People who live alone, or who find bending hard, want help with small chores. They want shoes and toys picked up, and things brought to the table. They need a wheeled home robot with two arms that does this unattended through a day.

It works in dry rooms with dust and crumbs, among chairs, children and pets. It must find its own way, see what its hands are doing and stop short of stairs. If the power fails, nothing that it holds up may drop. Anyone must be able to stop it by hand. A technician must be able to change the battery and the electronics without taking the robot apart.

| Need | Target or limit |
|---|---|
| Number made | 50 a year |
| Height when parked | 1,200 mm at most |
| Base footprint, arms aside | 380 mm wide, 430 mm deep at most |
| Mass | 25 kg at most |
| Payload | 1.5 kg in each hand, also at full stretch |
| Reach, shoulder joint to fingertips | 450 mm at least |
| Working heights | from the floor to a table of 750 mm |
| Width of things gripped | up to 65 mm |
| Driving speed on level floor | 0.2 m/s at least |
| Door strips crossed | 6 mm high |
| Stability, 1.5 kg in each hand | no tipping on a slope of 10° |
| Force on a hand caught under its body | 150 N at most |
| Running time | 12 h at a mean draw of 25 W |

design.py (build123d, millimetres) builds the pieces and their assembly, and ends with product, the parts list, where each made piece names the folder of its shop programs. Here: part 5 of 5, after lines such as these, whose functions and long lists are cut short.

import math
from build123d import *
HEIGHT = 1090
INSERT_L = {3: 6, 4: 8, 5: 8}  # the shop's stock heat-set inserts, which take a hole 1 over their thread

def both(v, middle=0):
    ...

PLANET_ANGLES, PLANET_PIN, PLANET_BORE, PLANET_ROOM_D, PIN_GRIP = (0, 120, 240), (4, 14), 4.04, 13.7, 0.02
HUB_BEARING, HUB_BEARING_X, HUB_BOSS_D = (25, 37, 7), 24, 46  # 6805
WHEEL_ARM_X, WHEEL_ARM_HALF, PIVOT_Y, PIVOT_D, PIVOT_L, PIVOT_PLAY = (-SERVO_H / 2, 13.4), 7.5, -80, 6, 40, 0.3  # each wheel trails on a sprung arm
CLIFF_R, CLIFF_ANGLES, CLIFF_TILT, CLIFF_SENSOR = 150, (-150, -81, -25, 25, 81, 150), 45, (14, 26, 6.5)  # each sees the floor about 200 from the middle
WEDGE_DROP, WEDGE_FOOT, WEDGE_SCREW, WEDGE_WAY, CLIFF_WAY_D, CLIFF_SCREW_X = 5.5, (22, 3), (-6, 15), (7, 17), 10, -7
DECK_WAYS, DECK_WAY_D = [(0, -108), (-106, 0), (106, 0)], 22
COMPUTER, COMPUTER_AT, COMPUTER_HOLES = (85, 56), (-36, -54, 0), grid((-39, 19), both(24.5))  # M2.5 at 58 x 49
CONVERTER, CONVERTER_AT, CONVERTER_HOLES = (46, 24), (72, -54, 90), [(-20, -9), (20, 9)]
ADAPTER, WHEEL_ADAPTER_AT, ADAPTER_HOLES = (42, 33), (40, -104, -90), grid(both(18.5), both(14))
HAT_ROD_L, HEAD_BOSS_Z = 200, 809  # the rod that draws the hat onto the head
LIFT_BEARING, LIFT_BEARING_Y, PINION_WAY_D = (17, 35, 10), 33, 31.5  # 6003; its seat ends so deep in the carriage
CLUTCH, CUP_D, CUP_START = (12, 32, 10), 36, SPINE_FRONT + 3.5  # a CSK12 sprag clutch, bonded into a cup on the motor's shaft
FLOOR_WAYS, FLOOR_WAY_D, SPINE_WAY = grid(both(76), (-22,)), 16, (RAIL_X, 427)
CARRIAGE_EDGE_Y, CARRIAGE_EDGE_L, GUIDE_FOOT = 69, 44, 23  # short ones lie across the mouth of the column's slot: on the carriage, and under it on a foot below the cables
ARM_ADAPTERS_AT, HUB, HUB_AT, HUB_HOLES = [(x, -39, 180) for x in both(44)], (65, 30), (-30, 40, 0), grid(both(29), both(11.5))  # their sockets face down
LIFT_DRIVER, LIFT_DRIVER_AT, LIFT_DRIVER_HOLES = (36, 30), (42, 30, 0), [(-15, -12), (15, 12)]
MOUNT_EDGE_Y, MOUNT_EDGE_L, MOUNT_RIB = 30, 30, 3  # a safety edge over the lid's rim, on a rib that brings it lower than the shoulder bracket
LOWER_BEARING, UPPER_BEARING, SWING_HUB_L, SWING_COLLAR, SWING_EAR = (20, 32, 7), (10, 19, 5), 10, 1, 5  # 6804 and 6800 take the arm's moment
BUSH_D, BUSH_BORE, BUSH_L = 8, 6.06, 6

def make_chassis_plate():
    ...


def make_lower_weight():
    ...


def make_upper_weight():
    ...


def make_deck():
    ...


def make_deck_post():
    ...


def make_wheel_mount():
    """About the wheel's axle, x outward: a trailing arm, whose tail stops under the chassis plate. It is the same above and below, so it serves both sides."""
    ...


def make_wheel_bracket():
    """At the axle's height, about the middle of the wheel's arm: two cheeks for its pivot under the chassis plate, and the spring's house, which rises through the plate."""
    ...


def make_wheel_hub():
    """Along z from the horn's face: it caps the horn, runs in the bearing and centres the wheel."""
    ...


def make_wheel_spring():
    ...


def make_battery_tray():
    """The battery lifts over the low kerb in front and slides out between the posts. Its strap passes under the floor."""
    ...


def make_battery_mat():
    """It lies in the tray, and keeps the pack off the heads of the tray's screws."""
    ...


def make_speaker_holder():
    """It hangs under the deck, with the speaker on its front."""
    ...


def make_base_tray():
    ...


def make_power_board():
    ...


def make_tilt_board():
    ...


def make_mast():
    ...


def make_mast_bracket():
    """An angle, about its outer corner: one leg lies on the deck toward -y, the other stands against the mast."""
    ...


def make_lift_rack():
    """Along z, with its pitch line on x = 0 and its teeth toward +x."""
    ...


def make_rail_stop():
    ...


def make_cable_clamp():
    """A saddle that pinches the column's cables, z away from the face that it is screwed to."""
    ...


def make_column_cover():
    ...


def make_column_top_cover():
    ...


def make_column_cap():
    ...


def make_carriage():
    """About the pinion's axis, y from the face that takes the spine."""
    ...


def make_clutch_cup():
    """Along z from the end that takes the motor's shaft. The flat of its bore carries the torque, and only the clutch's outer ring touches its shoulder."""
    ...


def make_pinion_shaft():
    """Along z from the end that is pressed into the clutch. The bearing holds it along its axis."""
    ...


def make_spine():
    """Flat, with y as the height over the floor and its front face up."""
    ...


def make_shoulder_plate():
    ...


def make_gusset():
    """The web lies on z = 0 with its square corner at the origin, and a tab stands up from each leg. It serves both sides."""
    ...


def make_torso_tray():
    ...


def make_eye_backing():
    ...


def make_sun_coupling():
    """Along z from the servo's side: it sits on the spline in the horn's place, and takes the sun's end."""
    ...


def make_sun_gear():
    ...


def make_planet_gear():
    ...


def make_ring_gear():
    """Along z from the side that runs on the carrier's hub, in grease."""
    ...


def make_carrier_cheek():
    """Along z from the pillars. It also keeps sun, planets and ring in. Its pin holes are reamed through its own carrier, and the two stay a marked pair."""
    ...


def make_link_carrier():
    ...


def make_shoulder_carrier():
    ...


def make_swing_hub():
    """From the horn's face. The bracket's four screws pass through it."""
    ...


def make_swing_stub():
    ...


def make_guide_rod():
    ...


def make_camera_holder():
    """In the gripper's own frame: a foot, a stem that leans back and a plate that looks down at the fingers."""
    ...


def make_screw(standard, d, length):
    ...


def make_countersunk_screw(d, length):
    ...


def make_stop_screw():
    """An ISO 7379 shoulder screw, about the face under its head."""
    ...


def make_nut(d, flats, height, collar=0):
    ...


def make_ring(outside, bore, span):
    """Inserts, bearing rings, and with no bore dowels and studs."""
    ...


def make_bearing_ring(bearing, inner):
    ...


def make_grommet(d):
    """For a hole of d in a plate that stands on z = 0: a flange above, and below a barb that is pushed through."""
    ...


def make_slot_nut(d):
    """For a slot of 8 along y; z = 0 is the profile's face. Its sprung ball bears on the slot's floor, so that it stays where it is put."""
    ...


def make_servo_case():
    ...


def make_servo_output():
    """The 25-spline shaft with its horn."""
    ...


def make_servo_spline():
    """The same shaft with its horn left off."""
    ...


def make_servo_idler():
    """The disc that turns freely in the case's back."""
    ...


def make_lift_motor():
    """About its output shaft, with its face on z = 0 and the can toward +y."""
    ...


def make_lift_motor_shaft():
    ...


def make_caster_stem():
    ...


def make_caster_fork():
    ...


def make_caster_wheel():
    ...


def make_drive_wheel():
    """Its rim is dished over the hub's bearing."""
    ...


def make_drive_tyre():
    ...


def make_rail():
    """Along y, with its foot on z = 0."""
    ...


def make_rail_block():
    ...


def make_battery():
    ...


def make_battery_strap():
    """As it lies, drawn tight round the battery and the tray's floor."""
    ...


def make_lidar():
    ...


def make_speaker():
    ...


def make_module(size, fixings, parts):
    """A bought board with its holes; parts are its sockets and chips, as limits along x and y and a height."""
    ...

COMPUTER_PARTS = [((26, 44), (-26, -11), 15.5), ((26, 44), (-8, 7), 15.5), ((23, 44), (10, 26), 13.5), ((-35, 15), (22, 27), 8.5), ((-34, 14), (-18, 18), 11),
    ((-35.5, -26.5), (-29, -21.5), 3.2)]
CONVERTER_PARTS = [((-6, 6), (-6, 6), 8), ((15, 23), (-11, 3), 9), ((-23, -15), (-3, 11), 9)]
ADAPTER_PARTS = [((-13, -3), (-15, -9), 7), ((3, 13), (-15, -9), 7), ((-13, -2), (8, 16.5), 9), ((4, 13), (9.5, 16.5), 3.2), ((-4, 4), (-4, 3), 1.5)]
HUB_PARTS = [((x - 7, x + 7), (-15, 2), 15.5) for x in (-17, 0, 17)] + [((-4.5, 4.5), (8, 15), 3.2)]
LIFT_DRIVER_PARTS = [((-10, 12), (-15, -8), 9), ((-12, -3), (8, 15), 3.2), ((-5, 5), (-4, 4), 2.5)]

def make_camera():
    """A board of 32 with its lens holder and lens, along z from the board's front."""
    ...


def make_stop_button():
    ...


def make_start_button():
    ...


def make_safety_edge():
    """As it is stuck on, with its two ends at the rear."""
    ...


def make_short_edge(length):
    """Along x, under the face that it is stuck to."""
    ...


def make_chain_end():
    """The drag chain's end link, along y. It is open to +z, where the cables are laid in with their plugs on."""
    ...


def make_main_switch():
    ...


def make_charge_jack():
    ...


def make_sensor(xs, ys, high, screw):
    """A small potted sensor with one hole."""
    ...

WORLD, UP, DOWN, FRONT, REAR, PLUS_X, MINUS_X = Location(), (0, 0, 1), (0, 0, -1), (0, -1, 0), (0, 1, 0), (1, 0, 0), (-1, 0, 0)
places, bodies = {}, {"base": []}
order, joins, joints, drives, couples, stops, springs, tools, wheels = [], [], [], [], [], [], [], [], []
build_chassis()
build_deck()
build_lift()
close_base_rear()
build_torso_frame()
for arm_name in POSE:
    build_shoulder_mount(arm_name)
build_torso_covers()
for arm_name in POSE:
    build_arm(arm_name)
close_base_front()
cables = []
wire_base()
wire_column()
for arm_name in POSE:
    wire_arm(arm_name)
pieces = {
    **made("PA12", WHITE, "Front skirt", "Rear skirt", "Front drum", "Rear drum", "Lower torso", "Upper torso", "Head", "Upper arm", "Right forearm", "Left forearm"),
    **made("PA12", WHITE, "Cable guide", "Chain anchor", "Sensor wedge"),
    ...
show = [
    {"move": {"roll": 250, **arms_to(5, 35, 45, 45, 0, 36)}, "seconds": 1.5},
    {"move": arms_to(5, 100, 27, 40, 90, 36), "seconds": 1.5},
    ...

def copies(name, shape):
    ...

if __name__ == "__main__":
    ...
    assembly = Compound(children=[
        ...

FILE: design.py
        *copies("Camera holder", make_camera_holder()),  # Camera holder
        *copies("Column cover", make_column_cover()),  # Column cover
        *copies("Column top cover", make_column_top_cover()),  # Column top cover
        *copies("Wheel mount", make_wheel_mount()),  # Wheel mount
        *copies("Wheel bracket", make_wheel_bracket()),  # Wheel bracket
        *copies("Battery tray", make_battery_tray()),  # Battery tray

        *copies("Battery mat", make_battery_mat()),  # Battery mat
        *copies("Speaker holder", make_speaker_holder()),  # Speaker holder
        *copies("Base tray", make_base_tray()),  # Base tray
        *copies("Torso tray", make_torso_tray()),  # Torso tray
        *copies("Cable clamp", make_cable_clamp()),  # Cable clamp
        *copies("Column cap", make_column_cap()),  # Column cap
        *copies("Eye backing", make_eye_backing()),  # Eye backing
        *copies("Chassis plate", make_chassis_plate()),  # Chassis plate
        *copies("Lower weight", make_lower_weight()),  # Lower weight
        *copies("Upper weight", make_upper_weight()),  # Upper weight
        *copies("Pinion shaft", make_pinion_shaft()),  # Pinion shaft
        *copies("Clutch cup", make_clutch_cup()),  # Clutch cup
        *copies("Lift rack", make_lift_rack()),  # Lift rack
        *copies("Deck", make_deck()),  # Deck
        *copies("Spine", make_spine()),  # Spine
        *copies("Shoulder plate", make_shoulder_plate()),  # Shoulder plate
        *copies("Gusset", make_gusset()),  # Gusset
        *copies("Mast bracket", make_mast_bracket()),  # Mast bracket
        *copies("Deck post", make_deck_post()),  # Deck post
        *copies("Wheel hub", make_wheel_hub()),  # Wheel hub
        *copies("Swing hub", make_swing_hub()),  # Swing hub
        *copies("Swing stub", make_swing_stub()),  # Swing stub
        *copies("Sun coupling", make_sun_coupling()),  # Sun coupling
        *copies("Sun gear", make_sun_gear()),  # Sun gear
        *copies("Planet gear", make_planet_gear()),  # Planet gear
        *copies("Ring gear", make_ring_gear()),  # Ring gear
        *copies("Link carrier", make_link_carrier()),  # Link carrier
        *copies("Shoulder carrier", make_shoulder_carrier()),  # Shoulder carrier
        *copies("Carrier cheek", make_carrier_cheek()),  # Carrier cheek
        *copies("Wrist cheek", make_carrier_cheek()),  # Wrist cheek
        *copies("Carriage", make_carriage()),  # Carriage
        *copies("Rail stop", make_rail_stop()),  # Rail stop
        *copies("Guide rod", make_guide_rod()),  # Guide rod
        *copies("Mast", make_mast()),  # Mast
        *copies("Wheel spring", make_wheel_spring()),  # Wheel spring
        *copies("Power board", make_power_board()),  # Power board
        *copies("Tilt board", make_tilt_board()),  # Tilt board
        *copies("Geared servo", make_servo_case()),  # Geared servo
        *copies("Geared servo output", make_servo_spline()),  # Geared servo output
        *copies("Geared servo idler", make_servo_idler()),  # Geared servo idler
        *copies("Joint servo", make_servo_case()),  # Joint servo
        *copies("Joint servo output", make_servo_output()),  # Joint servo output
        *copies("Light servo", make_servo_case()),  # Light servo
        *copies("Light servo output", make_servo_output()),  # Light servo output
        *copies("Lift motor", make_lift_motor()),  # Lift motor
        *copies("Lift motor shaft", make_lift_motor_shaft()),  # Lift motor shaft
        *copies("Caster stem", make_caster_stem()),  # Caster stem
        *copies("Caster fork", make_caster_fork()),  # Caster fork
        *copies("Caster wheel", make_caster_wheel()),  # Caster wheel
        *copies("Drive wheel", make_drive_wheel()),  # Drive wheel
        *copies("Drive tyre", make_drive_tyre()),  # Drive tyre
        *copies("Rail", make_rail()),  # Rail
        *copies("Rail block", make_rail_block()),  # Rail block
        *copies("Jaw bush", make_ring(BUSH_D, BUSH_BORE, (0, BUSH_L))),  # Jaw bush
        *copies("Pivot bush", make_ring(BUSH_D, BUSH_BORE, (0, BUSH_L))),  # Pivot bush
        *copies("Stop screw", make_stop_screw()),  # Stop screw
        *copies("Battery", make_battery()),  # Battery
        *copies("Battery strap", make_battery_strap()),  # Battery strap
        *copies("Lidar", make_lidar()),  # Lidar
        *copies("Speaker", make_speaker()),  # Speaker
        *copies("Computer", make_module(COMPUTER, COMPUTER_HOLES, COMPUTER_PARTS)),  # Computer
        *copies("Converter", make_module(CONVERTER, CONVERTER_HOLES, CONVERTER_PARTS)),  # Converter
        *copies("Bus adapter", make_module(ADAPTER, ADAPTER_HOLES, ADAPTER_PARTS)),  # Bus adapter
        *copies("USB hub", make_module(HUB, HUB_HOLES, HUB_PARTS)),  # USB hub
        *copies("Lift driver", make_module(LIFT_DRIVER, LIFT_DRIVER_HOLES, LIFT_DRIVER_PARTS)),  # Lift driver
        *copies("Camera", make_camera()),  # Camera
        *copies("Stair sensor", make_sensor(both(CLIFF_SENSOR[1] / 2, -CLIFF_SCREW_X), both(CLIFF_SENSOR[0] / 2), CLIFF_SENSOR[2], 2.9)),  # Stair sensor
        *copies("Home sensor", make_sensor((-6, 12), (-20, 10), 10, 4)),  # Home sensor
        *copies("Stop button", make_stop_button()),  # Stop button
        *copies("Stop button nut", make_nut(16, 19, 3)),  # Stop button nut
        *copies("Start button", make_start_button()),  # Start button
        *copies("Start button nut", make_nut(12, 14, 2.5)),  # Start button nut
        *copies("Safety edge", make_safety_edge()),  # Safety edge
        *copies("Shoulder edge", make_short_edge(MOUNT_EDGE_L)),  # Shoulder edge
        *copies("Carriage edge", make_short_edge(CARRIAGE_EDGE_L)),  # Carriage edge
        *copies("Chain end", make_chain_end()),  # Chain end
        *copies("Main switch", make_main_switch()),  # Main switch
        *copies("Charge jack", make_charge_jack()),  # Charge jack
        *copies("Jack nut", make_nut(8, 13, 4)),  # Jack nut
        *copies("Slot nut M3", make_slot_nut(3)),  # Slot nut M3
        *copies("Slot nut M4", make_slot_nut(4)),  # Slot nut M4
        *copies("Slot nut M5", make_slot_nut(5)),  # Slot nut M5
        *copies("Hub bearing outer ring", make_bearing_ring(HUB_BEARING, inner=False)),  # Hub bearing outer ring
        *copies("Hub bearing inner ring", make_bearing_ring(HUB_BEARING, inner=True)),  # Hub bearing inner ring
        *copies("Lift bearing outer ring", make_bearing_ring(LIFT_BEARING, inner=False)),  # Lift bearing outer ring
        *copies("Lift bearing inner ring", make_bearing_ring(LIFT_BEARING, inner=True)),  # Lift bearing inner ring
        *copies("Lift clutch outer ring", make_bearing_ring(CLUTCH, inner=False)),  # Lift clutch outer ring
        *copies("Lift clutch inner ring", make_bearing_ring(CLUTCH, inner=True)),  # Lift clutch inner ring
        *copies("Lower swing bearing outer ring", make_bearing_ring(LOWER_BEARING, inner=False)),  # Lower swing bearing outer ring
        *copies("Lower swing bearing inner ring", make_bearing_ring(LOWER_BEARING, inner=True)),  # Lower swing bearing inner ring
        *copies("Upper swing bearing outer ring", make_bearing_ring(UPPER_BEARING, inner=False)),  # Upper swing bearing outer ring
        *copies("Upper swing bearing inner ring", make_bearing_ring(UPPER_BEARING, inner=True)),  # Upper swing bearing inner ring
        *copies("Insert M3", make_ring(4, 3, (-INSERT_L[3], 0))),  # Insert M3
        *copies("Insert M4", make_ring(5, 4, (-INSERT_L[4], 0))),  # Insert M4
        *copies("Insert M5", make_ring(6, 5, (-INSERT_L[5], 0))),  # Insert M5
        *copies("Lock nut M5", make_nut(5, 8, 4.7, 1.5)),  # Lock nut M5
        *copies("Lock nut M8", make_nut(8, 13, 6.8, 2.4)),  # Lock nut M8
        *copies("Washer M8", make_ring(16, 8.4, (0, 1.6))),  # Washer M8
        *copies("Grommet 16", make_grommet(FLOOR_WAY_D)),  # Grommet 16
        *copies("Grommet 22", make_grommet(DECK_WAY_D)),  # Grommet 22
        *copies("Planet pin", make_ring(PLANET_PIN[0], 0, (0, PLANET_PIN[1]))),  # Planet pin
        *copies("Pivot pin", make_ring(PIVOT_D, 0, (0, PIVOT_L))),  # Pivot pin
        *copies("Hat rod", make_ring(5, 0, (-HAT_ROD_L, 0))),  # Hat rod
        *copies("Button screw M3x8", make_screw("ISO7380", 3, 8)),  # Button screw M3x8
        *copies("Button screw M3x10", make_screw("ISO7380", 3, 10)),  # Button screw M3x10
        *copies("Button screw M4x8", make_screw("ISO7380", 4, 8)),  # Button screw M4x8
        *copies("Button screw M4x10", make_screw("ISO7380", 4, 10)),  # Button screw M4x10
        *copies("Button screw M4x12", make_screw("ISO7380", 4, 12)),  # Button screw M4x12
        *copies("Button screw M5x10", make_screw("ISO7380", 5, 10)),  # Button screw M5x10
        *copies("Button screw M8x25", make_screw("ISO7380", 8, 25)),  # Button screw M8x25
        *copies("Cap screw M3x6", make_screw("ISO4762", 3, 6)),  # Cap screw M3x6
        *copies("Cap screw M3x8", make_screw("ISO4762", 3, 8)),  # Cap screw M3x8
        *copies("Cap screw M3x12", make_screw("ISO4762", 3, 12)),  # Cap screw M3x12
        *copies("Cap screw M3x16", make_screw("ISO4762", 3, 16)),  # Cap screw M3x16
        *copies("Cap screw M3x25", make_screw("ISO4762", 3, 25)),  # Cap screw M3x25
        *copies("Cap screw M4x10", make_screw("ISO4762", 4, 10)),  # Cap screw M4x10
        *copies("Cap screw M4x12", make_screw("ISO4762", 4, 12)),  # Cap screw M4x12
        *copies("Cap screw M4x16", make_screw("ISO4762", 4, 16)),  # Cap screw M4x16
        *copies("Cap screw M4x25", make_screw("ISO4762", 4, 25)),  # Cap screw M4x25
        *copies("Cap screw M4x35", make_screw("ISO4762", 4, 35)),  # Cap screw M4x35
        *copies("Cap screw M5x16", make_screw("ISO4762", 5, 16)),  # Cap screw M5x16
        *copies("Cap screw M8x100", make_screw("ISO4762", 8, 100)),  # Cap screw M8x100
        *copies("Countersunk screw M3x8", make_countersunk_screw(3, 8)),  # Countersunk screw M3x8
        *copies("Countersunk screw M4x10", make_countersunk_screw(4, 10)),  # Countersunk screw M4x10
        *copies("Countersunk screw M5x16", make_countersunk_screw(5, 16)),  # Countersunk screw M5x16
        *copies("Pan screw M2.5x6", make_screw("ISO7045", 2.5, 6)),  # Pan screw M2.5x6
        *copies("Tapping screw 2.2x6.5", make_screw("TAPPING", 2.2, 6.5)),  # Tapping screw 2.2x6.5
        *copies("Tapping screw 2.2x9.5", make_screw("TAPPING", 2.2, 9.5)),  # Tapping screw 2.2x9.5
        *copies("Tapping screw 2.2x13", make_screw("TAPPING", 2.2, 13)),  # Tapping screw 2.2x13
        *copies("Tapping screw 2.9x9.5", make_screw("TAPPING", 2.9, 9.5)),  # Tapping screw 2.9x9.5
        *copies("Tapping screw 2.9x13", make_screw("TAPPING", 2.9, 13)),  # Tapping screw 2.9x13
    ])

    product = {
        "name": "Flourish 1 wheeled dual-arm home robot",
        "yearly": 50,
        "pieces": pieces,
        "bodies": bodies,
        "joins": joins,
        "joints": joints,
        "stops": stops,
        "couples": couples,
        "springs": springs,
        "drives": drives,
        "tools": tools,
        "carries": [{"on": jaws, "newtons": 15} for jaws in (["Jaw-1", "Jaw-2"], ["Jaw-3", "Jaw-4"])],
        "rolls": {"along": list(FRONT), "wheels": wheels},
        "cables": cables,
        "order": order,
        "show": show,
        "tolerances": {"together": [["Shoulder carrier", "Carrier cheek"], ["Link carrier", "Carrier cheek"], ["Link carrier", "Wrist cheek"]]},
        "spec": {"size": [None, None, HEIGHT], "grams": 22000, "volts": 11.1, "watts": 25, "run_hours": 12},
    }
